**Background**

Research groups that study two-handed work near people need a wheeled robot with two arms, two hands, a head and a large upright screen. It works at benches in their laboratories and appears at public events, where visitors follow the screen. About 20 are built a year. It is a premium product: cost matters less than capability and repair in the laboratory.

**Goals**

- Seven axes in each arm, 19 joints in each hand and three axes in the head.
- 3 kg payload per arm, also at full stretch, and at least 580 mm from the shoulder to the hand's mounting face.
- The same two-handed task, in the same arm pose, on surfaces from 740 to 1,100 mm high.
- Arms, face and screen turn together at least 80° to either side while the base stands still.
- Travel at 1 m/s or more, and a stop before reaching a person standing ahead.
- Four hours of mixed work per charge, from a 48 V supply.

**Constraints**

- At most 600 mm wide with the arms hanging, 1,850 mm high when travelling, and 135 kg.
- Dry indoor floors, with joints up to 3 mm high crossed with the arms drawn in.
- If power fails, no arm, raised part or held object may fall.
- Emergency stops within reach at the front and the back.
- The screen is given: 430 x 730 x 42 mm, 6.3 kg, VESA 200 x 200 with M6 threads.
- Groups will fit their own grippers, so the hand's mounting face follows ISO 9409-1-31.5-4-M5.
- The maker is a small robotics firm with a machine shop, printers and an electronics bench. It can call on the usual suppliers for castings, mouldings, sheet metal, forming, gears, extrusions, circuit boards, coatings and drive components.

---

**What a stretched arm asks for**

The arm sizes everything below it, so I start there. I set 270 mm from shoulder to elbow, 270 mm to the wrist and 115 mm to the hand's face: 655 mm in all. The grip lies 100 mm further out. My mass estimate is 3.4 kg for the upper arm, 3.4 kg for forearm and wrist, and 0.8 kg for the hand. With 3 kg in the hand, the arm held level loads the shoulder with 9.81 x (3.4 x 0.17 + 3.4 x 0.45 + 0.8 x 0.735 + 3 x 0.755) = 49 N m. The elbow sees about 24 N m and the wrist about 8 N m.

One drive size throughout would be simpler to stock. But the largest gear, motor and bearing weigh 920 g, against 440 and 326 g for the two smallest sets. Using the large set in the last three joints would add about 8 N m at the shoulder. I take four sizes, 80, 70, 60 and 52 mm across, rated at 75, 34, 27 and 7.7 N m.

Each module has a frameless motor, a 100:1 strain wave gear, a crossed roller output bearing and a spring brake. The large brake holds 0.8 x 100 = 80 N m at the output, so a stretched arm stays up without power. A hollow shaft takes the cable through every joint but the last. Fourteen modules a robot make 280 a year. That suits turned parts but doesn't pay for casting tools. Housings are 6061 aluminium. Rotor shafts are 7075, as the wall under their bearings is only 2 mm, and both journals are turned in one chucking so that they run true.

Shoulder and elbow bend in forks. One cheek is driven, and the other runs on a 40 x 52 x 7 bearing, which relieves the output bearing. The wrist carries so little that a single cheek will do. Nearly 11 N m bends its 36 x 8.5 mm section, less the 7 mm cable groove, to roughly 30 MPa. The fatigue strength is about 95 MPa, enough for a notch factor of 2. Forks, brackets and cheeks are milled 6061.

**Nineteen joints from seven actuators**

Nineteen motors won't fit in a hand. Tendons would, but they only pull, they stretch, and they need power or a brake to keep a grip. I use seven linear actuators with self-locking screws. Five bend the fingers and thumb, one turns the thumb, and one slides a cam plate that spreads three fingers. Crossed steel links carry each finger's bend on to its outer segments. The full 15 mm stroke at 12 mm/s takes 1.25 s.

An actuator gives 150 N. On a straight finger its lever is about 7.3 mm, so 1.1 N m. With the links, the tip then moves about 142 mm per radian at the root, which leaves about 8 N there. Knuckles are milled from 7075, the first two segments from acetal, and the links are laser-cut from 3 mm stainless steel.

**Raising the work by 360 mm**

A fixed column would change the arm pose between the two benches, so the shoulders must rise. The main lift gives 350 mm. Its carriage runs on two size 15 rails, with two blocks on each, 140 mm apart. With both loaded arms stretched forward, the lifted weight pulls forward about the screw with some 135 N m, or about 480 N a block. A 16 x 5 ball screw on a 1.27 N m servo gives 2π x 1.27 x 0.9 / 0.005 = 1.4 kN. The lifted mass with payload is about 46 kg, or 450 N.

A longer lift would be the obvious way to the last millimetres. But the mast already ends 20 mm under the chest's base plate, and moving the drive down by 60 mm would leave 27 mm under its motor for the cable. So a short jack in the base adds 60 mm, for 410 mm in all. It is a costly 60 mm: four more rails, a screw and a motor. Each rail has one block, and the four share a tipping moment of about 105 N m, against a static 200 N m apiece. Their play grows toward the shoulders, so the sway there must be tested. The jack lifts some 78 kg, or 765 N. Its 0.64 N m motor with a 30:20 belt gives just over 1 kN.

Mast and carriage are aluminium channel, sawn and then milled with seats that line up the rails. In steel they would add about 17 kg and use up the mass allowance.

**Where to turn**

A waist above the lift would turn the arms away from the screen. I put it under the deck, so column, screen, arms and head turn as one. A crossed roller bearing carries them, and an 18-tooth pinion drives a 100-tooth gear. The 15 N m gear motor becomes about 75 N m at the waist. Both gears are hobbed from C45.

**Six wheels on an uneven floor**

Two driven wheels and four castors on a rigid plate would lift a drive wheel over a hollow. Springs would cure that, but let the tall body sway. Instead, each drive wheel shares a rocker with a rear castor, so weight presses it down. With the centre of mass in the middle, the drive wheels carry about 40% of the weight, some 450 N.

With both arms loaded and stretched forward, the centre of mass moves about 80 mm. The front castors touch down at least 272 mm ahead of the middle, and sideways the limit is near 200 mm. Backward, the rocker pivots give only 130 mm. Beyond that the body tips until the rockers meet their buffers at 3.5°, and then the rear castors hold it.

The chassis is 6 mm laser-cut steel, stiffened by the two 20 mm aluminium frames that carry the jack's rails. Its shell is two vacuum-formed ABS halves, whose walls lean 3° to leave the tool. Most other covers are printed and painted, since 20 sets a year don't pay for moulds.

**Cables, assembly and access**

The trunk cable passes through the turntable's bore with a slack loop, then runs in an energy chain beside the lift. One cable runs from module to module through each arm. The hand's own cable hangs outside: two 4 mm cables would fill the forearm's 8 mm bore and leave no room to twist.

Modules are built and tested first. Then come the chassis with drives and electronics, jack, turntable, battery, shell and deck. The finished column goes on top, followed by chest and screen, then the arms from the shoulder outward, and the head. For service, the raised jack leaves 109 mm between shell and deck. I expect to draw the tail shell out there to reach the battery, but that must be tried. Two props carry the raised body before anyone reaches in. They are 15 mm aluminium rods, 110 mm long, kept on the mast inside the gaiter. They stand on the nose shell's two rear screw posts, and the jack lowers the deck 3 mm onto them, which leaves 106 mm. A long 3 mm hex key through a cross hole sets them in place, so that no hand goes under the deck. Each bears about 380 N of the 765 N. As they stand 150 mm ahead of the middle, the jack's blocks take some 115 N m, or 29 of their 200 N m apiece.

**Against the brief**

- Axes and joints: met, with 7 per arm, 19 per hand and 3 in the head.
- Payload: the arm meets 3 kg by estimate, at 49 of 75 N m. The hand must hook or wrap such a load; whether its pins, links and screws bear that is still to be worked out. A nearly straight finger and thumb at 8 N each, with friction of 0.5, pinch only about 0.8 kg.
- Reach: met, 655 mm for the 580 mm asked. The screen is 430 mm wide, and its top lies about 115 mm below shoulders 410 mm apart, so the arms must reach over or around it. Work at the low bench is to be tested; if the arms can't clear the screen, it must hang lower on the carriage.
- Working height: the rise is met, 410 mm for the 360 mm needed. The arm pose at the low bench is to be tested.
- Turning: met, 90° each way against 80°. The turned deck is 706 mm across, so the robot travels with it straight.
- Speed: met, 1.1 m/s against 1 m/s, at two wheel turns a second.
- Stopping: braking at 1 m/s² takes 0.61 m of the scanner's 1.2 m field; to be tested. In reverse, the robot creeps at 0.15 m/s and relies on its contact edge. Braking then takes 11 mm before any delay, and the edge is only 13 mm thick, so it must become deeper or the creep slower.
- Four hours: to be tested. The 960 Wh battery allows 240 W on average, and computers, screen and sensors take about 155 W. The average for motion, released brakes and losses must be worked out against the other 85 W.
- Width: met, 543 of 600 mm over the safety edges. The arms hang within 2 x (205 + 54) = 518 mm, thumbs forward.
- Height: met, about 1,655 of 1,850 mm with the clip-on headphones.
- Mass: budgeted at 115 kg; the pieces add up to about 119 kg. Met by estimate against 135 kg, to be weighed.
- Floor joints: to be tested. A 3 mm step needs about 200 N, and the wheels grip with about 225 N at a friction of 0.5.
- Power failure: met for arms, lift, jack and grip, which hold. Lift and jack load their 1.3 N m motor brakes with about 0.4 N m at most. Missed for the head, which may sag, as the neck has no brakes. Its tilt and roll servos need spring-applied ones, which may make the neck larger. A broken jack belt would let the body sink by up to 60 mm, and a slipped lift coupling by up to 350 mm. So each ball screw needs a spring-applied brake of its own, which closes when screw and motor disagree; its size and room have to be worked out.
- Emergency stops: partly missed. There is one at each end, but only 128 mm above the floor, where a standing person must stoop for it. Two more must go at hand height, one at the screen's edge and one on the column's back, with extra cores in the trunk cable, which nearly fills its energy chain, so their room must be checked.
- Screen mounting: met, by four M6 screws on the 200 x 200 pattern, 9 mm deep in its threads.
- Gripper face: partly missed. The bolt holes and the 20 mm centring recess fit. But the locating hole is drawn at 4.98 mm for a pressed dowel, and the boss at 39.96 mm. They must become 5 H7, with a removable dowel, and 40 h8. In a 9 mm output flange the gear's screws would sit where the recess belongs. So the flange is 14 mm thick, and the recess, 6 mm deep, lies in front of them. That lengthens the arm by 5 mm and adds about 0.6 N m at the shoulder.

The outside hand cable must also survive the arm's ±160° twists. If it can't, those ranges shrink.

**Still to be drawn**

Release waits for the screw and neck brakes, the higher stop buttons, the gripper face's two fits, and a deeper rear contact edge or a slower creep. The model below has none of these yet.

design.py (build123d, millimetres) builds the pieces and their assembly, and ends with product, the parts list, where each made piece names the folder of its shop programs. Part 1 of 6:

FILE: design.py
"""Dual-arm mobile manipulator with screen: a carrier with jack and turntable, a lifting column, two arms of seven axes, two hands of 19 joints and a head of three axes."""

import functools
import math
from bisect import bisect
from collections import defaultdict
from contextlib import contextmanager
from dataclasses import dataclass
from itertools import accumulate

from build123d import *


# ---------------------------------------------------------------- Sizes: fasteners and fits
PITCH = {2: 0.4, 2.5: 0.45, 3: 0.5, 4: 0.7, 5: 0.8, 6: 1.0, 8: 1.25, 10: 1.5, 12: 1.75}
CLEAR = {2: 2.4, 2.5: 2.9, 3: 3.4, 4: 4.5, 5: 5.5, 6: 6.6, 8: 9, 10: 11}
CAP_HEAD = {2: 3.8, 2.5: 4.5, 3: 5.5, 4: 7, 5: 8.5, 6: 10, 8: 13, 10: 16}  # ISO 4762
SINK = {2: 4.3, 2.5: 5, 3: 6.5, 4: 7.6, 5: 9.2, 6: 11, 8: 14.5}
KEY = {2: 1.5, 2.5: 2, 3: 2.5, 4: 3, 5: 4, 6: 5, 8: 6, 10: 8}
BUTTON_HEAD = {3: (5.7, 1.65, 2), 4: (7.6, 2.2, 2.5), 5: (9.5, 2.75, 3)}  # ISO 7380: across, high, key
POINT = 140  # carbide drills
FLAT, FLAT_PLAY = 0.5, 0.06  # depth of a shaft's flat, and the room over it in a hub
LEAD = 0.4  # lead-in chamfer of bores and spigots
SLIP, BOND, PRESS = 0.04, 0.04, 0.02  # on the diameter: spigots, bonded seats, press fits
COVER_WALL, POST_D, POST_FLOOR = 2, 10, 2.6  # printed covers and their screw posts
COVER_SCREW, COVER_SEAM = "ISO7380 M3x8", (0.8, 0.5)  # a seam in a cover: wide, deep

# ---------------------------------------------------------------- Sizes: joint modules


@dataclass(frozen=True)
class Drive:
    """What two sizes of module share behind the motor."""

    name: str
    journal: float  # rotor shaft in its bearings
    shaft_bore: float
    way: float  # for the cable, through the board and the links
    tube: float  # wire tube
    tube_bore: float
    bearing: str
    bearing_d: float
    bearing_w: float
    race: float  # the inner ring's outside
    board: float  # board and brake
    board_pcd: float
    rings: tuple  # outer radii of the encoder rings: motor, output
    brake_nm: float
    cap: float  # from the end shield to the cap's back
    plugs: tuple  # angles of the board's sockets: bus in, bus out, branch

    end = property(lambda d: d.journal - SHAFT_STEP)  # under the wave generator and the motor's encoder ring
    tube_end = property(lambda d: d.tube - TUBE_STEP)  # under the output's encoder ring


LARGE = Drive("large", 20, 16, 16, 15, 12, "6804", 32, 7, 23.8, 58, 51, (17.5, 10.5), 0.8, 22, (125, 235, 78))
SMALL = Drive("small", 15, 11, 10, 10, 8, "6802", 24, 5, 17.9, 41, 34, (14, 7.5), 0.3, 21.5, (215, 145))


@dataclass(frozen=True)
class Module:
    """A joint module along z: its output face is z = 0 and its body lies above."""

    d: int
    drive: Drive
    gear: int  # strain wave size, the pitch circle in tenths of an inch
    rated: float
    peak: float
    hub_d: float  # the output bearing's inner ring
    hub_t: float
    out_m: int
    out_pcd: float
    out_angles: tuple
    dowel: int
    flex_m: int
    flex_pcd: float
    flex_n: int
    spline_w: float
    tie_m: float
    tie_pcd: float
    tie_length: int
    screws: int
    stack: int  # frameless motor: stack, air gap circle, rotor bore, room for the end windings, torque
    gap_d: float
    rotor_bore: int
    room: float
    motor_nm: float
    grams: tuple  # output bearing, gear, stator, rotor

    pitch_d = property(lambda m: 2.54 * m.gear)
    recess = property(lambda m: GRIPPER_RECESS[1] if m.d == 52 else 0)
    motor_d = property(lambda m: m.d - 10 if m.d > 52 else 40)
    cap_bore = property(lambda m: max(m.motor_d, m.drive.board + 0.5))
    flange_d = property(lambda m: m.d + 12)
    flange_t = property(lambda m: 6 if m.d > 60 else 5)
    mount_pcd = property(lambda m: m.d + 6)
    mount_start = property(lambda m: 22.5 if m.screws == 8 else 0)
    cap_pcd = property(lambda m: (m.d + m.motor_d) / 2)
    register = property(lambda m: m.tie_pcd - CLEAR[m.tie_m] - 1.4)  # centres the output bearing on the circular spline
    z_spline = property(lambda m: m.hub_t + FLEX_BOSS + m.flex_m + 0.5)
    z_housing = property(lambda m: m.z_spline + m.spline_w)
    z_seat = property(lambda m: m.z_housing + m.flange_t - SPLINE_RECESS)
    z_stack = property(lambda m: m.z_housing + m.drive.bearing_w + m.room + 0.5)
    z_shield = property(lambda m: m.z_stack + m.stack + m.room + 2.5)
    z_brake = property(lambda m: m.z_shield + m.drive.bearing_w - 2.5)
    z_encoder = property(lambda m: m.z_brake + BRAKE_T + 0.5)
    z_board = property(lambda m: m.z_brake + BRAKE_T + SPACER_L)
    z_back = property(lambda m: m.z_brake + m.drive.cap)


RATIO = 100
HUB_PROUD, PILOT, FLEX_BOSS, SPLINE_RECESS = 2.5, 1.5, 3, 2
GRIPPER_RECESS = (20, 6)  # centres a gripper on the last module, in front of the gear's screws: across, deep
BRAKE_T, SPACER_L, BOARD_T = 8, 6, 1.6
IDLE_BORE, IDLE_D, IDLE_W, IDLE_GAP = 40, 52, 7, 3.5  # thin section bearing under a fork's idle cheek
LEAD_HOLE, CAP_SLOT, CAP_BACK = 4, (18, 4.6), 1.4  # the slot passes the bus plug end on, above the board
SHAFT_STEP, TUBE_STEP, REGISTER_L, TUBE_BUSH_L, AIR_GAP = 1.2, 0.6, 1.5, 6, 0.1
POLES, POLE_RIM = 20, 2  # of each motor and its encoder ring, and the width of that ring's magnetised rim
FLANGE_DOWEL, CAN_DOWEL = 3, 5  # clock the fixed side of each joint
FORKED, SQUARE = (60, 120, 240, 300), (45, 135, 225, 315)
M80 = Module(80, LARGE, 25, 75, 110, 62, 12, 5, 52, FORKED, 4, 4, 32, 12, 7, 3, 73, 25, 8, 18, 51, 40, 5, 1.25, (390, 200, 230, 100))
M70 = Module(70, LARGE, 20, 34, 57, 54, 10, 5, 45, FORKED, 4, 4, 25, 9, 6, 3, 63, 20, 6, 10, 43, 33, 4.5, 0.5, (250, 125, 138, 54))
M60 = Module(60, SMALL, 17, 27, 37, 42, 10, 4, 33, FORKED, 3, 4, 20, 6, 5, 3, 53, 20, 6, 14, 35, 26, 4.5, 0.42, (190, 90, 112, 48))
M52 = Module(52, SMALL, 14, 7.7, 19, 40, 14, 5, 31.5, SQUARE, 5, 3, 17, 6, 4.5, 2.5, 46.5, 25, 6, 8, 25.5, 17, 4.5, 0.1, (190, 60, 52, 24))  # output: ISO 9409-1-31.5-4-M5
MODULES = (M80, M70, M60, M52)

# ---------------------------------------------------------------- Sizes: arms
SHOULDER_Z, SHOULDER_X, UPPER_ARM, FOREARM, WRIST = 1285, 205, 270, 270, 115
CHEST = 80  # square tube
FOOT_T, CHEEK_T, CAN_FLOOR, CAN_WALL, CAN_FLANGE, WAY, ROOT_R = 9, 9.5, 5, 2.5, 10, 7, 4.2  # WAY: cable slots


@dataclass(frozen=True)
class Fork:
    """A forked joint. x runs along the arm from its axis, and z along the axis toward the driven cheek."""

    name: str
    module: Module
    carries: Module  # the twist module beyond the fork
    neck: float  # back to the output of the twist module before it
    yoke_x: float
    yoke_t: float
    yoke_w: float
    cheek_w: float
    screw_m: int
    screw_y: tuple
    output_x: float  # on to the output of the twist module beyond it
    rows: tuple  # the cover: x, half width, half height, fullness

    half = property(lambda f: (f.module.z_back + IDLE_GAP + PILOT) / 2)  # to the module's output face
    inner = property(lambda f: f.half - PILOT)
    outer = property(lambda f: f.inner + CHEEK_T)
    ring = property(lambda f: f.half - f.module.z_seat)
    can_x = property(lambda f: f.yoke_x + f.yoke_t)
    can = property(lambda f: f.output_x - f.carries.z_seat - f.can_x)
    posts = property(lambda f: [(f.yoke_x - 12, y * (f.cheek_w / 2 - 9)) for y in (-1, 1)])


SHOULDER = Fork("Shoulder", M80, M70, 63, 53, 13, 76, 56, 5, (10, 21.5), 209, ((-54, 54, 64, 5), (8, 54, 65, 5), (35, 53, 64.5, 4.5), (66, 49.5, 61, 4), (88, 47, 49, 2.3)))
ELBOW = Fork("Elbow", M70, M60, 61, 72, 12, 56, 44, 4, (8.5, 17), 175, ((-46, 46, 60, 5), (5, 46, 61, 5), (40, 42, 59, 4.8), (72, 36.5, 56.5, 4.5), (88, 37, 54.5, 4), (130, 39.5, 43, 2.3), (175, 39.5, 39.5, 2)))
STUB_D, SHOULDER_CAN = 100, SHOULDER_X - SHOULDER.neck - M80.z_seat - CHEST / 2
SHOULDER_SLEEVE, UPPER_SLEEVE = (M80, STUB_D, 86, (74,)), (M70, 88, 131, (18, 54))  # module, across, long, seams
ELBOW_SEAM, WRIST_SEAMS, FOREARM_VENTS = 47, (-43.5, 20), ((-53, -22), (-53, -4))
WRIST_HALF, WRIST_D, WRIST_BACK, WRIST_WEB = 33, 78, 51, 37
BLADE_W, BLADE_FOOT, BLADE_TOP, BLADE_STEP, BLADE_BELLY = 36, 50, 40, (-70, 30), (-45, 20)  # the forearm's single cheek; steps as (x, z)
FOREARM_ROWS = ((-94, -39.5, 39.5, -39.5, 39.5, (2, 2), 0), (-68, -39.5, 39.5, -41, 48, (3, 2.2), 0), (-40, -38, 38, -44, 52, (4.2, 2.8), 0), (-2, -35, 35, -45, 52, (4.8, 3), 0), (35, -35, 35, -45, 51, (4.8, 3), 0))
FOREARM_SEAM = 31
WRIST_ROWS = ((0, -36, 36, -43.5, 30, 2, 0), (38, -36, 36, -43, 30.5, 2, 0), (62, -36, 36, -37, 36, 2, 0), (97, -36, 36, -36, 36, 2, 0), (112, -30, 30, -30, 30, 2, 0))
# Arm joints: name, range from the arm held straight out, speed
ARM_JOINTS = (("shoulder pitch", (-110, 110), 120), ("shoulder roll", (-100, 100), 120), ("arm twist", (-160, 160), 150), ("elbow", (0, 120), 150), ("forearm twist", (-160, 160), 180), ("wrist pitch", (-60, 60), 180), ("hand turn", (-160, 160), 180))
ARM_POSE = {"left": (35, 0, 22, 55, -50, 6, 68), "right": (35, 0, 18, 60, -60, -25, 80)}
PAYLOAD, GRIP_AT = 3, (100, 0, -30)

# ---------------------------------------------------------------- Sizes: hands (x to the fingertips, z to the back of the hand)
ADAPTER_D, ADAPTER_T, TAB_END, TAB_W, TAB_T = 56, 10, 27, 36, 5.5
PALM_Z, PALM_T, END_PLAY = 1.5, 4, 0.05
PALM_TOP = PALM_Z + PALM_T
PALM_OUTLINE = ((10.5, 22), (26, 31.5), (38, 36), (58, 38.5), (104, 38.5))
PALM_SCREWS = [(x, y) for x in (14.5, 22.5) for y in (-14, 14)]
PALM_ROWS = [(*row, PALM_Z) for row in ((10.5, -28, 28, -28, 25, 2.3), (32, -38, 38, -26, 20, 3.2), (60, -42.5, 42.5, -22.5, 18.5, (4.2, 4.6)), (88, -42.5, 42.5, -20.5, 18, (4.6, 6)), (104.5, -43.5, 43.5, -20, 17, (4.6, 6.5)))]
BACK_PANEL, HAND_LAMP = (20, 92, 48, 22), (86, 0, 3)  # the raised plate: from, to, wide, top; its lamp: x, y, across
BACK_POSTS, PALM_POSTS = [(48, y) for y in (-32, 32)], [(62, y) for y in (-35, 35)]
KNUCKLE_X, FINGER_PITCH, KNUCKLE, PHALANGES = 98, 21, 19, (40, 26, 24)
FINGER_R, FINGER_W, FINGER_EDGE, TIP_R = 8.5, 17, 3, 6
TONGUE_R, TONGUE_W, TONGUE_NOSE, TONGUE_FLANKS, CLEVIS_W, CLEVIS_ENDS = 3.3, 9, 7, (-15, 30), 9.2, (11.5, 9.5)
# A steel link crosses each segment, from its anchor on the tongue before to the heel of the segment after; the actuator pulls the first segment's ear.
# Each as radius and degrees ahead of the joint's upright
ANCHOR, HEEL, EAR, EAR_BOSS = (4.5, 55), (5.5, 26), (10, 42.5), 3.5
LINK_T, LINK_W, LINK_EYE, LINK_SLOT, LINK_ROOF, LINK_PIN, FINGER_PIN = 3, 3, 2.3, 3.2, 5.2, 2.5, 3
PIN_GRIP, PIN_PLAY = 0.03, 0.03  # on the diameter: a knurled pin in its plastic fork, and in what turns on it
PIVOT_D, PIVOT_L, KNUCKLE_STEP, TAIL, TAIL_RISER, TAIL_GAP, TAIL_T = 4, 4, 9.2, 22.5, (4.8, 7.3), 0.3, 3.3
CAM_STROKE, CAM_BALL, CAM_GUIDES = 8, (59.5, 4.5), ((76, 1), (91, 1))  # the plate that spreads the fingers
CAM_OUTLINE = ((55.5, -0.5), (63.5, -4), (64, -29), (71, -36), (79.7, -36), (79.7, -3.5), (95.5, -3.5), (95.5, 5.5), (79.7, 5.5), (79.7, 36), (71, 36), (64, 29), (63.5, 13), (55.5, 9.5))
THUMB_AT, THUMB_KNUCKLE, THUMB_HUB, THUMB_CRANK, THUMB_PIVOT = (37.5, 24, -14), 52, (6.5, -1, 5), (10, 135), (6, 8, 5)  # hub: radius, from, to; pivot: across, long, thread
LUG_SPAN, LUG_SCREWS = (18.5, 31.5), (22, 28)
THUMB_WINDOW = (THUMB_AT[0] - 18.5, THUMB_AT[0] + 17, 16.5)  # in the palm's cover: from, to, its inner edge
HAND_BOARD, HAND_BOARD_SCREWS, HAND_SPACER = (34, 32), [(18, y) for y in (-6, 6)], 12
# Linear actuators, with the motor in line or beside the screw: between the eyes when closed, and the case's length
ACTUATORS, ACTUATOR_STROKE, ACTUATOR_N, ACTUATOR_SPEED = {"Finger actuator": (58, 44.5), "Short actuator": (44, 30)}, 15, (150, 200), 12
ACTUATOR_D, ACTUATOR_BOX, ACTUATOR_NECK, PUSH_ROD, BALL_D, EYE_D, EYE_T = 12, (20, 11), 5, 4, 6, 8, 3
STAND_OFF, LOW_BALL = 7.5, 3.55
FINGER_TAILS, SPREAD_TAIL, TURN_TAIL_Y, THUMB_TAIL = [(52, y) for y in (21, 7, -7, -21)], (15, CAM_BALL[1]), -27.6, 6  # where the actuators stand
FINGER_RANGE, THUMB_RANGE, THUMB_TURN_RANGE, SPREAD_RANGE = (0, 85), (0, 50), (0, 90), (0, 16)
SPREADS = {"index": 1, "middle": 0, "ring": -0.4, "little": -0.8}
HAND_POSE = {
    "left": {"index": 10, "middle": 14, "ring": 83, "little": 83, "thumb": 40, "thumb turn": 58, "spread": 15},
    "right": {"index": 22, "middle": 52, "ring": 83, "little": 83, "thumb": 40, "thumb turn": 58, "spread": 6},
}

# ---------------------------------------------------------------- Sizes: chest, neck and head
CHEST_WALL, CHEST_FOOT, CHEST_TOP, NECK_PLATE_T = 8, 1200, 1356, 8
CHEST_ROWS = ((1204, 58, 60, 5), (1240, 60, 62, 5), (1335, 60, 62, 5), (1385, 53, 59, 4.5), (1408, 50, 55, 3.5))  # z, half width, half depth, fullness
CHEST_POSTS, CHEST_SEAM = (1222, 1340), 1232
SERVO_W, SERVO_L, SERVO_H, SERVO_AXIS, HORN_D, HORN_T, HORN_PCD = 33.5, 58.5, 44, 13.75, 26, 2.6, 22  # neck servos
SERVO_HOLES, SERVO_SIDE_HOLES = [(x, y) for x in (-13.5, 13.5) for y in (-10.5, 41.5)], [(z, y) for z in (-19.5, 19.5) for y in (16, 36)]
TILT_Y, TILT_Z, ROLL_Z, EAR_R, NECK_SHEET, NECK_LINK_T = -15, 1470, 1480, 15.5, 3, 6
COLLAR_D, COLLAR_TOP = 98, 1438
HEAD_W, HEAD_FRONT, HEAD_SEAM, HEAD_BACK, HEAD_BOTTOM, HEAD_SHOULDER, HEAD_TOP, CREST_W = 144, -64, 24, 104, 1448, 1540, 1594, 84
HEAD_STEP, HEAD_CHEEK, CREST_VENTS = (98, 10, 34, 9), (40, 7), (2.5, 14, 5)  # step beside the crest: wide, from, to, high; cheek: across, proud; vents: across, pitch, count
SHELF_Z, FRAME_W, FRAME_FRONT = 1537, 44, -38
CAMERA, CAMERA_Z, FACE = (90, 25, 25), 1468, (116, 37)
AI_MODULE, AI_Y = (68, 86, 36), 11
HEAD_RANGES = ((-60, 60), (-30, 30), (-25, 25))  # pan, tilt, roll
PHONES_Y, CUP_D, CUP_T, CUP_Z, BAND_TOP = -14, 70, 36, 1502, 1648

# ---------------------------------------------------------------- Sizes: column and display


@dataclass(frozen=True)
class Guide:
    """A profile rail with its block."""

    wide: int
    high: float
    long: int
    screw_m: int
    sink: tuple
    top: int  # from the rail's foot to the block's face
    under: float
    block: tuple  # wide, its body's length, its length with the seals
    holes: tuple
    depth: int

    rail_holes = property(lambda g: [g.long % RAIL_PITCH / 2 + k * RAIL_PITCH for k in range(g.long // RAIL_PITCH + 1)])


LIFT_GUIDE = Guide(15, 15, 580, 4, (7.5, 5.3), 28, 4.3, (34, 39.4, 61.4), (26, 26), 5)
JACK_GUIDE = Guide(20, 17.5, 150, 5, (9.5, 8.5), 30, 4.6, (44, 50.5, 77.5), (32, 36), 6)
DECK_Z, DECK_T, DECK_W, DECK_L, DECK_BOW, DECK_CORNER = 275, 6, 535, 706, 510, 62
COLUMN_FOOT = (310, 256, 10)
COLUMN_FOOT_SCREWS = [(x, y) for x in (-100, 100) for y in (-85, -28, 28, 85)]
MAST_W, MAST_DEEP, MAST_WALL, MAST_Y, MAST_TOP = 140, 70, 10, 4, 1170
RAIL_X, RAIL_Z, RAIL_PITCH, BLOCK_Z = 45, 545, 60, (590, 730)
RAIL_GROOVE, SHELF_GROOVE, BLOCK_PAD, ARM_POCKET, POCKET_R = 1, 2, 0.5, 1, 6.2  # milled seats that line up rails, blocks, shelves and nut
RAIL_ROOM = 0.4  # a rail is pushed against its groove's inner wall, and has this room at the outer
CARRIAGE_DEEP, CARRIAGE_WALL, CARRIAGE_Z, TOP_PLATE_T = 60, 8, 550, 10
LIFT_STROKE, SCREW_Y, SCREW_LEAD, NUT_Z, NUT_ARM_W, NUT_ARM_T = 350, 56, 5, 650, 24, 30
SHELF_T, LIFT_SHELVES, BUFFER_T = 16, (520, 581, 1058), 12  # undersides of the motor, thrust and top shelves
SHELF_W, SHELF_HEEL = 68, (14, 36)  # the thrust shelf leans on its heel: thick, long
CHAIN_ENDS, CHAIN_H, CLAMP_OUT = ((21, 730), (-55, 555)), 12, 14  # the energy chain hangs from the mast's flank and the carriage's: y, z
TRUNK_CLIPS = (("deck", 56, 440), ("deck", 56, 640), ("torso", -55, 655))
FUSE_BOX, FUSE_BOX_Z, GROMMET_D = (90, 44, 42), 965, 16
PROP, PROP_AT, PROP_SCREWS = (15, 110), ((20, 300), (56, 300)), (25, 85)  # service props: across, long; kept on the mast's left flank at y, z
SHROUD_W, SHROUD_DEEP, SHROUD_T, SHROUD_Z, SHROUD_TOP = 233, 200, 1.5, 420, 1150
SHROUD_POSTS = [(y, z) for y in (-42, -72) for z in (630, 940)]
HOOD = ((1140, 241, 208, 0), (1165, 236, 204, 0), (1203, 180, 176, -4))  # z, width, depth, middle
GAITER = (286, 240, 10, 28)  # width, depth, pleats, their depth: 560 of cloth for 487 at full lift
DISPLAY, DISPLAY_AT, DISPLAY_TILT, BEZEL, VESA = (430, 730, 42), (0, -210, 805), 2.8, 18, 200
BRACKET_T, BRACKET_SCREWS = 3, [(y, z) for y in (140, 162) for z in (-95, 95)]

# ---------------------------------------------------------------- Sizes: carrier
BASE_W, BASE_L, NOSE_FLAT, NOSE_R, CORNER_R, SHELL_T = 520, 790, 220, 240, 95, 3
SHELL_LEVELS = ((55, 0), (186, 7), (193, 9), (198, 14), (216, 44), (219, 50), (220, 56))  # z, set in by
SHELL_POSTS = {nose: [(i * x, y) for i in (-1, 1) for x, y in ((115, -325), inner)] for nose, inner in ((True, (195, -150)), (False, (140, -135)))}
WELL_D, SCANNER_Y, SCANNER, SCANNER_DIP, SCANNER_FRAME = 350, -338, 60, 16, 71
DIMPLE, HUMP = (16, 24, 4), (112, 130, 10)  # round each top screw: floor, mouth, depth; the shoulder over a wheel: half length at its top and its foot, rise
SEAM_W, SEAM_DEEP, SKIRT_SEAM, BROW, BROW_R, HATCH = 2, 0.7, (78, 285), (218, 99, 182), 12, (80, 18, 168)  # skirt: height, half length; the recess round the panel: wide, from, to; the oval cover in it: wide, high, height
PANEL, PANEL_Z, PANEL_SPOTS = (212, 52), 128, 80
EDGE_Z, EDGE_H, EDGE_T, EDGE_END = 80, 18, 13, -290
LAMP_Z, LAMP_H, LAMP_X, LAMP_T = 113, 24, (150, 256), 5
CHASSIS_Z, CHASSIS_T, CHASSIS_INSET = 70, 6, 22
WHEEL_D, WHEEL_W, WHEEL_X, ARCH_D, ARCH_Z = 180, 45, 216, 192, 94
# Each swing arm is a rocker, with the drive wheel before its pivot and a rear castor behind: the robot's weight presses the wheel down, and all six follow a sill.
SWING_X, SWING_T, SWING_PIVOT, SWING_PIN, SWING_BAR, SWING_RANGE, SWING_BUFFER = 186, 20, (130, 100), 16, (86, 114), 3.5, (16, 6, 57)  # buffer: across, high, from the pivot
DRIVE_D, DRIVE_PCD, DRIVE_END, HUB_PCD = 70, 86, 115, 50
CASTOR_X, CASTOR_Y, CASTOR_PLATE, CASTOR_HOLES, CASTOR_TRAIL, CASTOR_D = SWING_X + SWING_T / 2, 295, 60, 48, 23, 50
JACK_STROKE, JACK_Z, JACK_T, JACK_D, JACK_MOTOR_Y, PULLEYS, BELT_Z, BELT_TAKE_UP = 60, 178, 12, 340, -205, (30, 20), 46, 3
# Two frames stiffen the chassis, and their towers carry the jack's four rails
JACK_FRAME_X, JACK_FRAME_T, JACK_FRAME_L, JACK_FRAME_ENDS, JACK_FRAME_WEB, TOWER_Y, TOWER_W = 87, 20, 330, 100, 150, 90, 50
JACK_RAIL_Z, JACK_BLOCK_Z, LEG_T, LEG_FOOT, LEG_ARCH, LEG_SCREWS, JACK_FRAME_SCREWS = 78, 119, 20, 80, (124, 140), (-80, -27, 27, 80), (-150, -105, -25, 25, 105, 150)
NUT_RECESS, SCREW_GUARD, STOP_WASHER = 2, (18, 22, 80), 36
BELT_GUARD = (76, -238, 162, 28.5)  # wide, from, to, its floor's height
WAIST_MOUNT, WAIST_RISE = (100, 62, 14), 6  # a bridge that raises the waist motor to its pinion
SLEW = (80, 165, 22, 97, 148, 10)  # bolted crossed roller bearing: bore, outside, width, both bolt circles, screws
GEAR_MODULE, GEAR_TEETH, GEAR_W, GEAR_Z, RISER_D, PINION_HUB = 2, (100, 18), 15, 215, 118, (26, 14)
GUARD_T, GUARD_DROP, WAIST_RANGE = 1.5, 22, (-90, 90)
BATTERY, BATTERY_Y, STRAP_Y, STRAP_W, STRAP_T, PAD_T, BATTERY_STOP = (200, 165, 135), 262, 240, 50, 2, 3, (120, 12, 20)
POWER_BOARD, POWER_BOARD_AT, POWER_SPACER = (70, 90), (150, -106), 8
POWER_PLUGS = {"Battery": (-15, 36), "Contactor": (-22, 7), "Main switch": (4, 38), "Converter": (28, 25), "Charger": (28, 11), "Column": (28, -9), "Drives": (28, -29)}
# Boxes on the chassis: name, what is bought, size, place, grams
BOXES = (
    ("Navigation computer", "fanless navigation computer 24 V 40 W with inertial sensor and radio", (150, 100, 50), (-135, -218), 1100),
    ("Wheel drive", "two-axis servo drive 48 V 2 x 15 A with brake outputs, safe speed and safe torque off", (60, 100, 70), (90, -218), 520),
    ("Body drive", "three-axis servo drive 48 V 3 x 15 A with brake outputs, braking resistor and safe torque off", (60, 100, 80), (185, -218), 700),
    ("Safety controller", "safety controller 24 V, two channels, with delayed outputs and contactor monitoring", (70, 45, 70), (-160, -100), 260),
    ("Contactor", "DC contactor 48 V 100 A, with mirror contact, coil 24 V with suppressor", (44, 44, 58), (146, 72), 220),
    ("Second contactor", "DC contactor 48 V 100 A, with mirror contact, coil 24 V with suppressor", (44, 44, 58), (148, 185), 220),
    ("Precharge unit", "precharge relay 48 V with resistor 22 ohm 25 W, coil 24 V", (30, 32, 35), (154, 240), 90),
    ("Converter", "DC converter 48 V to 24 V 10 A and 12 V 20 A", (46, 90, 55), (-152, 203), 560),
    ("Trunk terminal", "terminal block 60 V 40 A for the trunk's power, data and relay cores", (44, 30, 30), (0, -135), 80),
)

# ---------------------------------------------------------------- Sizes: cables
TRUNK, ARM_CABLE, WRIST_CABLE, SERVO_LEAD, PAD_LEAD = 9, 4, 3, 1.2, 0.5
OUTSIDE_CABLE = {"left": ((15, -30, -70), (160, 38, -85), (280, 36, -95)), "right": ((55, 20, -66), (205, -32, -66), (310, -45, -66))}  # where it hangs past the forearm, from the elbow

UP, DOWN, EAST, WEST, NORTH, SOUTH = (0, 0, 1), (0, 0, -1), (1, 0, 0), (-1, 0, 0), (0, 1, 0), (0, -1, 0)
ON_BASE = (Align.CENTER, Align.CENTER, Align.MIN)


# ---------------------------------------------------------------- Features
_features = []


def piece(make):
    """Builds a piece once, and keeps its holes, turned section and flat blank with it for the workshop."""

    @functools.cache
    @functools.wraps(make)
    def build(*sizes):
        _features.append({"holes": []})
        part = make(*sizes)
        part.features = _features.pop()
        return part

    return build


def sind(a):
    return math.sin(math.radians(a))


def cosd(a):
    return math.cos(math.radians(a))


def circle_of(pcd, angles, z=0, start=0):
    """Points on a bolt circle: at these angles, or so many evenly."""
    angles = [start + 360 * k / angles for k in range(angles)] if isinstance(angles, int) else angles
    return [(pcd / 2 * cosd(a), pcd / 2 * sind(a), z) for a in angles]


def corners(w, h, z=0, at=(0, 0)):
    return [(at[0] + i * w / 2, at[1] + j * h / 2, z) for i in (-1, 1) for j in (-1, 1)]


def level(spots, z):
    return [(p[0], p[1], z) for p in spots]


def placed(frame, spots):
    return [tuple((frame * Pos(*p)).position) for p in spots]


def aimed(frame, way):
    return tuple((frame * Pos(*way)).position - frame.position)


def polygon(points, plane=Plane.XY):
    return Face(Wire.make_polygon([plane.from_local_coords(p) for p in points]))


def half_section(*points):
    """A turned section through (r, z), or (r, z, chamfer), as a face to revolve about z."""
    outline = []
    for before, p, after in zip(points[-1:] + points[:-1], points, points[1:] + points[:1]):
        for q in (before, after) if len(p) > 2 else (None,):
            f = p[2] / math.dist(p[:2], q[:2]) if q else 0
            outline.append((p[0] + f * (q[0] - p[0]), p[1] + f * (q[1] - p[1])) if q else p)
    _features[-1].setdefault("section", outline)
    return polygon(outline, Plane.XZ)


def annulus(inside, outside, z0, z1, edge=0):
    """The section of a plain ring, by its diameters."""
    broken = (edge,) if edge else ()
    return half_section((inside / 2, z0), (outside / 2, z0, *broken), (outside / 2, z1, *broken), (inside / 2, z1))


def bore(spots, along, steps, **what):
    """Cuts a stepped hole, given as (diameter, depth) pairs, at each spot."""
    outline = [(0, 0), *((d / 2, z) for d, z in steps)] + ([(0, steps[-1][1])] if steps[-1][0] else [])
    tool = Solid.revolve(polygon(outline, Plane.XZ), 360, Axis.Z)
    add([tool.moved(Plane(origin=p, z_dir=along).location) for p in spots], mode=Mode.SUBTRACT)
    _features[-1]["holes"] += [dict(at=tuple(p), along=tuple(along), **what) for p in spots]


def cone(d):
    return d / 2 / math.tan(math.radians(POINT / 2))


def drill(spots, along, d, depth, blind=False, sink=None):
    """Drilled holes; sink is a counterbore's (diameter, depth)."""
    mouth = [(sink[0], 0), sink, (d, sink[1])] if sink else [(d, 0)]
    bore(spots, along, mouth + [(d, depth)] + [(0, depth + cone(d))] * blind, kind="drill", d=d, depth=depth, blind=blind, sink=sink)


def clearance(spots, along, m, depth, sunk=0):
    drill(spots, along, CLEAR[m], depth, sink=(SINK[m], sunk) if sunk else None)


def ream(spots, along, d, depth, blind=False):
    pilot = round(d - 0.2, 1) if d < 13 else round(d) - 0.5
    floor = [(pilot, depth), (pilot, depth + 0.6), (0, depth + 0.6 + cone(pilot))] * blind
    bore(spots, along, [(d, 0), (d, depth)] + floor, kind="ream", d=d, depth=depth, blind=blind, pilot=pilot, drilled=depth + 0.6)


def seat(at, along, d, depth, blind=False):
    """A bored seat with a lead-in."""
    bore([at], along, [(d + 2 * LEAD, 0), (d, LEAD), (d, depth)], kind="seat", d=d, depth=depth, blind=blind)


def tap(spots, along, m, depth, blind=True):
    core, drilled = {8: 6.8, 12: 10.2}.get(m, round(m - PITCH[m], 2)), round(depth + 2 * PITCH[m], 1)
    floor = [(core, depth), (core, drilled), (0, drilled + cone(core))] * blind
    bore(spots, along, [(m, 0), (m, depth)] + floor, kind="tap", d=m, depth=depth, blind=blind, pilot=core, drilled=drilled)


def tapped(spots, along, m, depth):
    """The tapped holes of a bought part."""
    tap(spots, along, m, depth, blind=False)


def block(x0, x1, y0, y1, z0, z1):
    return Solid.make_box(abs(x1 - x0), abs(y1 - y0), abs(z1 - z0), Plane((min(x0, x1), min(y0, y1), min(z0, z1))))


def rod(d, start, along, length):
    return Solid.make_cylinder(d / 2, length, Plane(origin=start, z_dir=along))


def allowance(t, r, angle=90):
    """The length of blank that a bend takes."""
    return math.radians(abs(angle)) * (r + (0.38 if r <= t else 0.43) * t)


def fold(flat, t, r, bends, place=Location()):
    """Folds a flat blank. bends: (x, angle) of lines along y; what lies at x = 0 stays flat on z = 0."""
    blank, box, parts = Solid.extrude(flat, (0, 0, t)), flat.bounding_box(), []
    strip = lambda a, b: blank & block(a, b, box.min.Y - 1, box.max.Y + 1, -1, t + 1)
    ends = {}
    for way in (1, -1):
        lines = sorted((b for b in bends if b[0] * way > 0), key=lambda b: abs(b[0]))
        edges = [(x - way * allowance(t, r, a) / 2, x + way * allowance(t, r, a) / 2, a) for x, a in lines]
        stops = [e[0] for e in edges] + [box.max.X + 1 if way > 0 else box.min.X - 1]
        ends[way], frame = stops[0], Location()
        for (start, end, angle), stop in zip(edges, stops[1:]):
            centre = (start, 0, t + r if angle > 0 else -r)
            for face in strip(start, end).faces().filter_by(Axis.X).group_by(Axis.X)[0 if way > 0 else -1]:
                parts.append(Solid.revolve(face, abs(angle), Axis(centre, (0, -way * math.copysign(1, angle), 0))).moved(frame))
            frame = frame * Pos(*centre) * Rot(0, -way * angle, 0) * Pos(-end, 0, -centre[2])
            parts += [s.moved(frame) for s in strip(end, stop).solids()]
    _features[-1].update(flat=flat, thickness=t, radius=r, bends=bends, place=place)
    return [s.moved(place) for s in [*strip(ends[-1], ends[1]).solids(), *parts]]


# ---------------------------------------------------------------- Sculpted bodies
def section(x, y0, y1, z0, z1, n, mid):
    """The outline across X at x: y0 to y1 wide at height mid, z0 to z1 high. n: 2 an ellipse, 6 nearly square; (above, below)."""
    y, half, edges = (y0 + y1) / 2, (y1 - y0) / 2, []
    for high, power in zip((z1 - mid, z0 - mid), n):
        turns = [k * math.pi / 400 for k in range(401)]
        rise = [abs(math.sin(t)) ** (2 / power) if 0 < k < 400 else 0 for k, t in enumerate(turns)]
        fine = [Vector(x, y + half * math.copysign(abs(math.cos(t)) ** (2 / power), math.cos(t)), mid + high * r) for t, r in zip(turns, rise)]
        run = [0, *accumulate((b - a).length for a, b in zip(fine, fine[1:]))]
        spots = [(bisect(run, s := run[-1] * k / 12) - 1, s) for k in range(1, 12)]
        points = [fine[0], *(fine[i] + (fine[i + 1] - fine[i]) * ((s - run[i]) / (run[i + 1] - run[i])) for i, s in spots), fine[-1]]
        ways = [Vector(0, 0, way * high).normalized() * (run[-1] / 12) for way in (1, -1)]
        edges.append(Edge.make_spline(points, ways, parameters=list(range(13)), scale=False))
    return edges


def rounded(s, depth, how):
    """Rows that close the end s over depth: a barrel about "z", or "flat" with an edge of that radius."""
    x, y0, y1, z0, z1, n, mid = s
    y, out = (y0 + y1) / 2, []
    for f in (0.12, 0.2, 0.3, 0.4, 0.5, 0.6, 0.7, 0.8, 0.87, 0.93, 0.97, 0.99, 1):
        fy, fz = (f, 1 - (1 - f) ** 2 * 0.2) if how == "z" else (1, 1)
        edge = abs(depth) * (1 - f) * (how == "flat")
        out.append((x + depth * (1 - math.sqrt(1 - f * f)), y + (y0 - y) * fy + edge, y + (y1 - y) * fy - edge, mid + (z0 - mid) * fz + edge, mid + (z1 - mid) * fz - edge, n, mid))
    return out


def even(rows):
    """Rows at even steps, on curves that pass through the given ones and never overshoot them."""
    flat = [(*r[:5], *(r[5] if isinstance(r[5], tuple) else (r[5], r[5])), r[6]) for r in rows]
    steps = [math.hypot(b[0] - a[0], max(abs(v - u) for u, v in zip(a[1:5], b[1:5]))) for a, b in zip(flat, flat[1:])]
    rates = [[(v - u) / h for u, v in zip(a, b)] for a, b, h in zip(flat, flat[1:], steps)]
    slopes = [rates[0], *([2 * p * q / (p + q) if p * q > 0 else 0 for p, q in zip(a, b)] for a, b in zip(rates, rates[1:])), rates[-1]]
    out, count = [], min(max(round(sum(steps) / 12), 14), 30)
    for i in range(count):
        s, k = i * sum(steps) / (count - 1), 0
        while k < len(steps) - 1 and s > steps[k]:
            s, k = s - steps[k], k + 1
        t, h = s / steps[k], steps[k]
        r = [(1 + 2 * t) * (1 - t) ** 2 * a + t * (1 - t) ** 2 * h * p + t * t * (3 - 2 * t) * b + t * t * (t - 1) * h * q for a, b, p, q in zip(flat[k], flat[k + 1], slopes[k], slopes[k + 1])]
        out.append((*r[:5], (r[5], r[6]), r[7]))
    return out


def body(rows, wall=0.0, start=None, end=None, side=0, at=Plane.XY):
    """A smooth solid along X through rows (x, y0, y1, z0, z1, n, mid). start, end: (depth, "z" or "flat") closes that end.
    With wall: the room inside, which runs past an open end. side: 1 or -1 gives what lies above or below mid."""
    if wall:
        slope = lambda k, i: (rows[min(k + 1, len(rows) - 1)][i] - rows[max(k - 1, 0)][i]) / (rows[min(k + 1, len(rows) - 1)][0] - rows[max(k - 1, 0)][0])
        rows = [(r[0], *(r[i] + wall * math.hypot(1, slope(k, i)) * (1 if i % 2 else -1) for i in range(1, 5)), *r[5:]) for k, r in enumerate(rows)]
    for way, how in ((1, start), (-1, end)):
        first, *rest = rows[::way]
        first = (first[0] + way * (wall if how else -0.5 * bool(wall)), *first[1:])
        rows = ((rounded(first, way * max(how[0] - wall, 1), how[1]) if how else [first]) + rest)[::way]
    wires = []
    for x, y0, y1, z0, z1, n, mid in even(rows):
        mid -= side * bool(wall)
        edges = section(x, y0, y1, z0, z1, n, mid)
        wires.append(at * Wire([edges[side < 0], Edge.make_line((x, y0, mid), (x, y1, mid))] if side else edges))
    return Solid.make_loft(wires)


def centred(rows):
    """Rows (x, half width, half height, fullness) in full."""
    return [(x, -w, w, -h, h, n, 0) for x, w, h, n in rows]


def posts(spots, out, d=POST_D):
    """Screw posts that stand on the frame at these spots and run outward into a cover's wall."""
    return [rod(d, p, out, 60) for p in spots]


def post_holes(spots, out):
    """The sunk screw holes in such posts."""
    tool = Solid.revolve(polygon([(0, -1), (CLEAR[3] / 2, -1), (CLEAR[3] / 2, POST_FLOOR), (SINK[3] / 2, POST_FLOOR), (SINK[3] / 2, 70), (0, 70)], Plane.XZ), 360, Axis.Z)
    add([tool.moved(Plane(origin=p, z_dir=out).location) for p in spots], mode=Mode.SUBTRACT)


# ---------------------------------------------------------------- Standard parts
@piece
def make_screw(name):
    """ISO 4762 cap screws and ISO 7380 button screws."""
    standard, size = name.split()
    m, length = (float(v) for v in size[1:].split("x"))
    d, high, key = (CAP_HEAD[m], m, KEY[m]) if standard == "ISO4762" else BUTTON_HEAD[m]
    crown = [(d / 2, 0.9 * high), (d / 2 - 0.1 * m, high)] if standard == "ISO4762" else [(d / 2, 0.15 * high), (0.45 * d, 0.4 * high), (0.24 * d, high)]
    with BuildPart() as screw:
        revolve(half_section((0, -length), (m / 2, -length, min(0.12 * m, 0.6)), (m / 2, 0), (d / 2, 0), *crown, (0, high)), Axis.Z)
        with BuildSketch(Plane.XY.offset(high)):
            RegularPolygon(key / 2, 6, major_radius=False)
        extrude(amount=-0.55 * high, mode=Mode.SUBTRACT)
    return screw.part


@piece
def make_shoulder_screw(d, length, m, thread):
    with BuildPart() as screw:
        revolve(half_section((0, -length - thread), (m / 2, -length - thread, 0.3), (m / 2, -length), (d / 2 - 0.02, -length), (d / 2 - 0.02, 0), (0.8 * d, 0), (0.8 * d, 0.7 * d, 0.3), (0, 0.7 * d)), Axis.Z)
        with BuildSketch(Plane.XY.offset(0.7 * d)):
            RegularPolygon(d / 4, 6, major_radius=False)
        extrude(amount=-0.4 * d, mode=Mode.SUBTRACT)
    _features[-1]["holes"].append(dict(kind="male", at=(0, 0, -length), along=DOWN, d=m, depth=thread))
    return screw.part


@piece
def make_set_screw(m, length):
    """ISO 4026."""
    with BuildPart() as screw:
        revolve(half_section((0, -length), (m / 2, -length, 0.19 * m), (m / 2, 0), (0, 0)), Axis.Z)
        with BuildSketch():
            RegularPolygon(m / 4, 6, major_radius=False)
        extrude(amount=-m / 2, mode=Mode.SUBTRACT)
    return screw.part


@piece
def make_dowel(d, length):
    with BuildPart() as pin:
        revolve(half_section((0, 0), (d / 2, 0, 0.1 * d), (d / 2, length, 0.1 * d), (0, length)), Axis.Z)
    return pin.part


@piece
def make_ring(inside, outside, length):
    """Spacers, washers, buffers, bushes, tubes and the rings of ball bearings."""
    with BuildPart() as ring:
        revolve(annulus(inside, outside, 0, length), Axis.Z)
    return ring.part


@piece
def make_standoff(m, flats, length, stud):
    """A hexagon pillar with a stud below z = 0 and a tapped hole on top."""
    with BuildPart() as pillar:
        with BuildSketch():
            RegularPolygon(flats / 2, 6, major_radius=False)
        extrude(amount=length)
        add(rod(m, (0, 0, 0), DOWN, stud))
        tapped([(0, 0, length)], DOWN, m, 2.5 * m)
    _features[-1]["holes"].append(dict(kind="male", at=(0, 0, 0), along=DOWN, d=m, depth=stud))
    return pillar.part


@piece
def make_nut(m, across, high):
    with BuildPart() as nut:
        with BuildSketch():
            RegularPolygon(across / 2, 6, major_radius=False)
            Circle(m / 2, mode=Mode.SUBTRACT)
        extrude(amount=high)
    return nut.part


@piece
def make_box(w, deep, high):
    """A bought electronics box with cooling ribs and two mounting ears."""
    with BuildPart() as case:
        Box(w, deep, high, align=ON_BASE)
        fillet(case.edges().filter_by(Axis.Z), 4)
        with Locations((0, 0, high)), GridLocations(9, 1, int(w / 9) - 1, 1):
            Box(4, deep - 14, 6, mode=Mode.SUBTRACT)
        Box(w + 22, 22, 2, align=ON_BASE)
        clearance(box_ears(w), UP, 4, 2)
    return case.part


def box_ears(w, z=0, at=(0, 0)):
    return [(at[0] + i * (w / 2 + 6), at[1], z) for i in (-1, 1)]


# ---------------------------------------------------------------- Joint modules
def tie_spots(m, z):
    return circle_of(m.tie_pcd, m.screws, z, m.mount_start + 180 / m.screws)


def mount_spots(m, z):
    return circle_of(m.mount_pcd, m.screws, z, m.mount_start)


def flange_dowel(m, z):
    return circle_of(m.mount_pcd, [90], z)


def two_flats(d, z0, z1, play=0):
    """What two drive flats take off a shaft of this diameter."""
    return [block(i * (d / 2 - FLAT + play), i * (d / 2 + 0.5), -d / 4, d / 4, z0, z1) for i in (-1, 1)]


def output_spots(m, z=0):
    return circle_of(m.out_pcd, m.out_angles, z)


def cap_spots(m, z):
    return circle_of(m.cap_pcd, SQUARE, z)


def board_spots(drive, z):
    return circle_of(drive.board_pcd, 3, z, 60)


def tie_seat(m):
    return m.z_housing + 2 * m.tie_m - m.tie_length


def cap_screw(m):
    return 35 if m.drive is LARGE else 30


def cap_way(m):
    return m.z_back - CAP_BACK - 0.1 - CAP_SLOT[1] / 2


@piece
def make_housing(m):
    drive, face, end = m.drive, m.z_housing, m.z_shield
    stator, race = (m.motor_d + BOND) / 2, (drive.bearing_d - 0.01) / 2
    with BuildPart() as housing:
        revolve(half_section(
            ((m.d + SLIP) / 2, face - SPLINE_RECESS, LEAD), (m.flange_d / 2, face - SPLINE_RECESS, LEAD), (m.flange_d / 2, m.z_seat, LEAD), ((m.d - SLIP) / 2, m.z_seat), ((m.d - SLIP) / 2, end, LEAD),
            (stator, end, LEAD), (stator, m.z_stack), (stator - 1, m.z_stack), (stator - 1, face + drive.bearing_w), (race, face + drive.bearing_w, LEAD), (race, face + 1.5), (race - 1.5, face + 1.5),
            (race - 1.5, face + 0.5), (m.pitch_d / 2 + 0.5, face + 0.5), (m.pitch_d / 2 + 0.5, face), ((m.d + SLIP) / 2, face)), Axis.Z)
        tap(tie_spots(m, face), UP, m.tie_m, 2 * m.tie_m + 0.8)
        clearance(mount_spots(m, face - SPLINE_RECESS), UP, 3, m.flange_t)
        ream(flange_dowel(m, face - SPLINE_RECESS), UP, FLANGE_DOWEL - PRESS, m.flange_t)
        tap(cap_spots(m, end), DOWN, 2.5, cap_screw(m) - m.z_back + end + 0.8)
    return housing.part


@piece
def make_rotor_shaft(m):
    """The wave generator and the encoder ring sit against shoulders; flats drive the wave generator and the floating brake disc."""
    drive, hub, step, bush = m.drive, (m.rotor_bore - BOND) / 2, m.drive.end / 2, (m.drive.tube + 2 - PRESS) / 2
    journal, front, back, end = (drive.journal + 0.01) / 2, m.z_housing + 1.5 + drive.bearing_w, m.z_shield - 3.5, m.z_encoder + 2
    shoulder = journal + 1.2
    rear = [(hub, back - 0.6, LEAD), (shoulder, back - 0.6), (shoulder, back)] if hub > shoulder else [(hub, back, 0.2)]
    with BuildPart() as shaft:
        revolve(half_section(
            (drive.shaft_bore / 2, m.z_spline), (step, m.z_spline, 0.3), (step, m.z_housing - 0.2), (journal, m.z_housing - 0.2, 0.2), (journal, front), (shoulder, front), (shoulder, front + 0.5),
            (hub + 1, front + 0.5), (hub + 1, m.z_stack - 2), (hub, m.z_stack - 2), *rear, (journal, back), (journal, m.z_encoder, 0.2), (step, m.z_encoder), (step, end, 0.2),
            (bush, end, 0.2), (bush, end - TUBE_BUSH_L), (drive.shaft_bore / 2, end - TUBE_BUSH_L)), Axis.Z)
        add(two_flats(drive.end, m.z_spline, m.z_housing - 0.2) + two_flats(drive.journal, m.z_brake, end), mode=Mode.SUBTRACT)
    return shaft.part


@piece
def make_end_shield(m):
    drive, joint, back, spigot = m.drive, m.z_shield, m.z_brake, m.motor_d / 2
    race, floor = (drive.bearing_d + 0.01) / 2, back - 0.8
    with BuildPart() as shield:
        revolve(half_section(
            (race, joint - 2, LEAD), (spigot, joint - 2, LEAD), (spigot, joint), ((m.d - SLIP) / 2 - 0.2, joint), ((m.d - SLIP) / 2 - 0.2, back - 1), (m.cap_bore / 2, back - 1), (m.cap_bore / 2, back, 0.3),
            (race - 1.5, back), (race - 1.5, floor), (race, floor)), Axis.Z)
        clearance(cap_spots(m, back - 1), DOWN, 2.5, back - 1 - joint)
        tap(board_spots(drive, back), DOWN, 2.5, back - joint + 2, blind=False)
        drill([(drive.board_pcd / 2, 0, back)], DOWN, LEAD_HOLE, back - joint + 2)  # the motor's leads
    return shield.part


@piece
def make_rear_cap(m):
    rim, back, inside, outside = m.z_brake - 1, m.z_back, (m.cap_bore + SLIP) / 2, (m.d - SLIP) / 2 - 0.2
    if m.drive is LARGE:  # with a collar for a fork's idle bearing
        collar = (IDLE_BORE + 0.03) / 2
        end = [(collar + 1.5, back), (collar + 1.5, back + 1), (collar, back + 1), (collar, back + 1 + IDLE_W, LEAD), (collar - 2, back + 1 + IDLE_W, LEAD), (collar - 2, back - CAP_BACK)]
    else:
        end = [(14, back, LEAD), (14, back - CAP_BACK)]
    with BuildPart() as cap:
        revolve(half_section((inside, rim, 0.3), (outside, rim), (outside, back), *end, (inside, back - CAP_BACK)), Axis.Z)
        clearance(cap_spots(m, back), DOWN, 2.5, back - rim)
        if m.drive is LARGE:  # the incoming cable
            with BuildSketch(Plane.YZ.offset(m.d / 2)):
                with Locations((0, cap_way(m))):
                    SlotOverall(*CAP_SLOT)
            extrude(amount=inside - 2 - m.d / 2, mode=Mode.SUBTRACT)
        else:
            drill([(m.d / 2, 0, back - 7)], WEST, 9, m.d / 2 - inside + 1)
    return cap.part


@piece
def make_wire_tube(m):
    """Seats on a shoulder in the output ring, and runs in the rotor shaft's bush just under its encoder ring."""
    way, r, step, end = m.drive.tube_bore / 2, m.drive.tube / 2, m.drive.tube_end / 2, m.z_board + BOARD_T
    with BuildPart() as tube:
        revolve(half_section((way, m.recess + 1), (r, m.recess + 1, 0.2), (r, m.z_encoder + 2.5), (step, m.z_encoder + 2.5), (step, end, 0.2), (way, end)), Axis.Z)
    return tube.part


@piece
def make_driver_board(drive):
    with BuildPart() as board:
        with BuildSketch():
            Circle(drive.board / 2)
            Circle(drive.way / 2 + 0.5, mode=Mode.SUBTRACT)
        extrude(amount=BOARD_T)
        drill(board_spots(drive, 0), UP, 2.7, BOARD_T)
    return board.part


@piece
def make_output_ring(m):
    """The output bearing's inner ring, which is the joint's flange."""
    r, way, tube, deep, wide = m.hub_d / 2, m.drive.tube_bore / 2, (m.drive.tube + BOND) / 2, m.recess, GRIPPER_RECESS[0] / 2
    mouth = [(way, deep), (wide, deep), (wide, 0, LEAD)] if deep else [(way, 0, LEAD)]
    with BuildPart() as ring:
        revolve(half_section(*mouth, (r - 0.02, 0, LEAD), (r - 0.02, HUB_PROUD), (r - 1, HUB_PROUD), (r - 1, HUB_PROUD + 2), (r, HUB_PROUD + 2), (r, m.hub_t), (tube, m.hub_t), (tube, deep + 1), (way, deep + 1)), Axis.Z)
        tapped(output_spots(m), UP, m.out_m, m.hub_t - 0.5)
        tapped(circle_of(m.flex_pcd, m.flex_n, m.hub_t, 30), DOWN, m.flex_m, m.hub_t - deep - 1.5)
        drill([(m.out_pcd / 2, 0, 0)], UP, m.dowel - PRESS, 6)
    return ring.part


@piece
def make_output_race(m):
    """The output bearing's outer ring, which also houses the gear's cup."""
    r, room = m.hub_d / 2 + 0.05, max(m.hub_d / 2, m.pitch_d / 2) + 0.7
    recess = [(m.register / 2 + 0.005, m.z_spline, 0.2), (m.register / 2 + 0.005, m.z_spline - REGISTER_L - 0.2), (room, m.z_spline - REGISTER_L - 0.2)]
    with BuildPart() as ring:
        revolve(half_section((r, HUB_PROUD), (m.d / 2, HUB_PROUD, LEAD), (m.d / 2, m.z_spline), *recess, (room, m.hub_t), (r, m.hub_t)), Axis.Z)
        drill(tie_spots(m, HUB_PROUD), UP, CLEAR[m.tie_m], m.z_spline - HUB_PROUD, sink=(CAP_HEAD[m.tie_m] + 0.3, tie_seat(m) - HUB_PROUD))
    return ring.part


@piece
def make_output_seal(m):
    r = m.hub_d / 2
    with BuildPart() as seal:
        revolve(half_section((r - 0.95, HUB_PROUD + 0.3), (r + 0.05, HUB_PROUD + 0.1), (r + 0.05, HUB_PROUD + 1.9), (r - 0.95, HUB_PROUD + 0.9)), Axis.Z)
    return seal.part


@piece
def make_circular_spline(m):
    teeth, z0, z1 = 0.501 * m.pitch_d, m.z_spline, m.z_housing
    with BuildPart() as ring:
        revolve(half_section((teeth, z0 - REGISTER_L), (m.register / 2, z0 - REGISTER_L, 0.3), (m.register / 2, z0), (m.d / 2, z0, 0.3), (m.d / 2, z1, 0.3), (teeth, z1)), Axis.Z)
        clearance(tie_spots(m, m.z_spline), UP, m.tie_m, m.spline_w)
    return ring.part


@piece
def make_flexspline(m):
    r, boss, z, way = 0.4965 * m.pitch_d, m.flex_pcd / 2 + m.flex_m, m.hub_t, m.drive.tube / 2 + 0.05
    with BuildPart() as cup:
        revolve(half_section((way, z), (boss, z), (boss, z + 1), (r, z + 1, 1), (r, m.z_housing - 0.2), (r - 0.7, m.z_housing - 0.2), (r - 0.7, z + 1.7, 0.6), (boss, z + 1.7), (boss, z + FLEX_BOSS), (way, z + FLEX_BOSS)), Axis.Z)
        clearance(circle_of(m.flex_pcd, m.flex_n, z, 30), UP, m.flex_m, FLEX_BOSS)
    return cup.part


@piece
def make_wave_generator(m):
    r, balls, z0, z1, way = 0.4965 * m.pitch_d - 0.8, 0.41 * m.pitch_d, m.z_spline, m.z_housing - 0.2, (m.drive.end + BOND) / 2
    with BuildPart() as plug:
        revolve(half_section((way, z0), (r, z0, 0.3), (r, z1), (balls + 1, z1), (balls + 1, z1 - 1.5), (balls - 1, z1 - 1.5), (balls - 1, z1), (way, z1)), Axis.Z)
        add(two_flats(m.drive.end, z0, z1, FLAT_PLAY))
    return plug.part


@piece
def make_stator(m):
    r, gap, z0, z1, tall = m.motor_d / 2, m.gap_d / 2, m.z_stack, m.z_stack + m.stack, m.room - 0.3
    with BuildPart() as stator:
        revolve(half_section((gap, z0), (gap + 1.3, z0), (gap + 1.3, z0 - tall, 1), (r - 1.8, z0 - tall, 1), (r - 1.8, z0), (r, z0), (r, z1), (r - 1.8, z1), (r - 1.8, z1 + tall, 1), (gap + 1.3, z1 + tall, 1), (gap + 1.3, z1), (gap, z1)), Axis.Z)
    return stator.part


@piece
def make_rotor(m):
    with BuildPart() as rotor:
        revolve(annulus(m.rotor_bore, m.gap_d - 1, m.z_stack - 2, m.z_stack + m.stack + 2), Axis.Z)
    return rotor.part

@piece
def make_brake_body(drive):
    """Its spigot centres it in the end shield."""
    way, r, disc, spigot = drive.journal / 2 + 1.5, drive.board / 2, drive.board_pcd / 2 - 2.5, (drive.bearing_d - 3 - SLIP) / 2
    with BuildPart() as brake:
        revolve(half_section((spigot - 1, -0.7), (spigot, -0.7, 0.2), (spigot, 0), (r, 0), (r, BRAKE_T, 0.5), (way, BRAKE_T), (way, 3.6), (disc, 3.6), (disc, 1.4), (spigot - 1, 1.4)), Axis.Z)
        clearance(board_spots(drive, 0), UP, 2.5, BRAKE_T)
        drill([(drive.board_pcd / 2, 0, 0)], UP, LEAD_HOLE, BRAKE_T)
    return brake.part


@piece
def make_brake_disc(drive):
    """Slides on the rotor shaft's flats."""
    way, r, z0, z1 = (drive.journal + 0.01 + SLIP) / 2, drive.board_pcd / 2 - 3, 1.4 + AIR_GAP, 3.6 - AIR_GAP
    with BuildPart() as disc:
        revolve(half_section((way, 0.5), (way + 1.2, 0.5), (way + 1.2, z0), (r, z0), (r, z1), (way + 1.2, z1), (way + 1.2, 6), (way, 6)), Axis.Z)
        add([flat & rod(2 * way + 1, (0, 0, 0), UP, 6) for flat in two_flats(drive.journal, 0.5, 6, FLAT_PLAY)])
    return disc.part


@piece
def make_motor_encoder(drive):
    """Its rim stands well clear of the output's ring, so that each angle sensor reads its own."""
    way, r = (drive.end + BOND) / 2, drive.rings[0]
    with BuildPart() as ring:
        revolve(half_section((way, 0), (r, 0), (r, 3.8), (r - POLE_RIM, 3.8), (r - POLE_RIM, 2), (way, 2)), Axis.Z)
    return ring.part


# ---------------------------------------------------------------- Arm links (x along the arm, z along the bending axis)
def twist_frame(x):
    """A module that turns the arm about x, with its output face at x."""
    return Plane(origin=(x, 0, 0), x_dir=NORTH, z_dir=WEST).location


def bend_frame(z):
    """A module that bends the arm about z, with its output face at z."""
    return Plane(origin=(0, 0, z), x_dir=WEST, z_dir=DOWN).location


def can_frame(x):
    return Plane(origin=(x, 0, 0), x_dir=NORTH, z_dir=EAST).location


def can_spots(m, z):
    return circle_of(m.d - 19, SQUARE, z)


def can_spigot(m):
    """The largest can's floor passes its module's collar."""
    return m.d - (32 if m is M80 else 38)


def can_dowel(m, z):
    return circle_of(m.d - 19, [-90], z)


def output_seat(m, frame, grip, sunk=0, way=0):
    """What bolts to a module's output: a recess for its hub, four screws, a dowel and the cable's way."""
    out = aimed(frame, DOWN)
    seat((frame * Pos(0, 0, PILOT)).position, out, m.hub_d + 0.02, PILOT, blind=True)
    drill([frame.position], out, m.drive.way, way or grip)
    if sunk:
        clearance(placed(frame, output_spots(m, -grip)), aimed(frame, UP), m.out_m, grip, sunk)
    else:
        clearance(placed(frame, output_spots(m)), out, m.out_m, grip)
    ream(placed(frame, [(m.out_pcd / 2, 0, 0)]), out, m.dowel + 0.03, 4.5, blind=True)


def module_dowel(m, frame):
    """The hole for the dowel in a module's flange."""
    ream(placed(frame, flange_dowel(m, m.z_seat)), aimed(frame, UP), FLANGE_DOWEL + PIN_PLAY, 5.5, blind=True)


@piece
def make_can(m, length):
    """Carries a twist module at its mouth, and stands on the link before it."""
    inside, spigot = m.d / 2, (can_spigot(m) - SLIP) / 2
    with BuildPart() as can:
        revolve(half_section(
            (spigot - 2.5, -2, LEAD), (spigot, -2, LEAD), (spigot, 0), (inside + CAN_WALL, 0, LEAD), (inside + CAN_WALL, length - CAN_FLANGE), (m.flange_d / 2, length - CAN_FLANGE, LEAD),
            (m.flange_d / 2, length, LEAD), (inside, length, LEAD), (inside, CAN_FLOOR), (spigot - 2.5, CAN_FLOOR)), Axis.Z)
        tap(mount_spots(m, length), DOWN, 3, m.flange_t + 1)
        clearance(can_spots(m, 0), UP, 5, CAN_FLOOR)
        ream(can_dowel(m, 0), UP, CAN_DOWEL + PIN_PLAY, CAN_FLOOR)
        ream([(x, -y, z) for x, y, z in flange_dowel(m, length)], DOWN, FLANGE_DOWEL + PIN_PLAY, 5.5, blind=True)
        if m is not M60:  # the sleeve's screws
            for y in (-1, 1):
                tap([(y * m.flange_d / 2 * cosd(sleeve_angle(m)), y * m.flange_d / 2 * sind(sleeve_angle(m)), length - CAN_FLANGE / 2)], (-y * cosd(sleeve_angle(m)), -y * sind(sleeve_angle(m)), 0), 3, 6.3, blind=False)
        if m is not M80:  # the cable from the driven cheek
            drill([(0, inside + CAN_WALL, CAN_FLOOR + 7)], SOUTH, 11, CAN_WALL + 1)
    return can.part


def sleeve_angle(m):
    return 0 if m.screws == 8 else 30


@piece
def make_barrel_bracket(f):
    """A ring for a bending module, on a foot for the twist module before it."""
    m, foot, side = f.module, -f.neck + FOOT_T, f.module.hub_d / 2 - 3
    with BuildPart() as bracket:
        with BuildSketch():
            Circle(m.flange_d / 2)
            with Locations((-f.neck / 2, 0)):
                Rectangle(f.neck, 2 * side)
            with Locations((foot - FOOT_T / 2, 0)):
                Rectangle(FOOT_T, 2 * side + 16)
            fillet([v for v in vertices() if -f.neck + 1 < v.X < -1 and abs(abs(v.Y) - side) < 0.01], ROOT_R)
        extrude(amount=f.ring, both=True)
        add(block(-f.neck - PILOT, foot, -side - 8, side + 8, -side - 8, side + 8))
        add(block(-f.neck - 2, foot + ROOT_R + 1, -60, 60, -60, 60).cut(rod(2 * side + 12, (0, 0, 0), WEST, 90)), mode=Mode.SUBTRACT)
        seat((0, 0, f.ring), DOWN, m.d, 2 * f.ring)
        with BuildSketch():  # the cable leaves the foot toward the module's back
            with Locations((foot / 2, 0)):
                RectangleRounded(-foot, m.drive.way + 2, ROOT_R)
        extrude(amount=f.ring, both=True, mode=Mode.SUBTRACT)
        output_seat(m, twist_frame(-f.neck), FOOT_T, way=FOOT_T + ROOT_R)
        tap(barrel_mount_spots(f, f.ring), DOWN, 3, m.flange_t + 1)
        module_dowel(m, bend_frame(f.half) * Rot(0, 0, sleeve_angle(m)))
        for y in (-1, 1):
            tap(barrel_posts(f, y), (0, -y, 0), 3, 6.3)
    return bracket.part


def barrel_mount_spots(f, z):
    return mount_spots(f.module, z) if f.module.screws == 8 else circle_of(f.module.mount_pcd, 6, z, 30)


def barrel_posts(f, y):
    return [(-f.neck + FOOT_T + ROOT_R + 5, y * (f.module.hub_d / 2 - 3), z) for z in (-8, 8)]
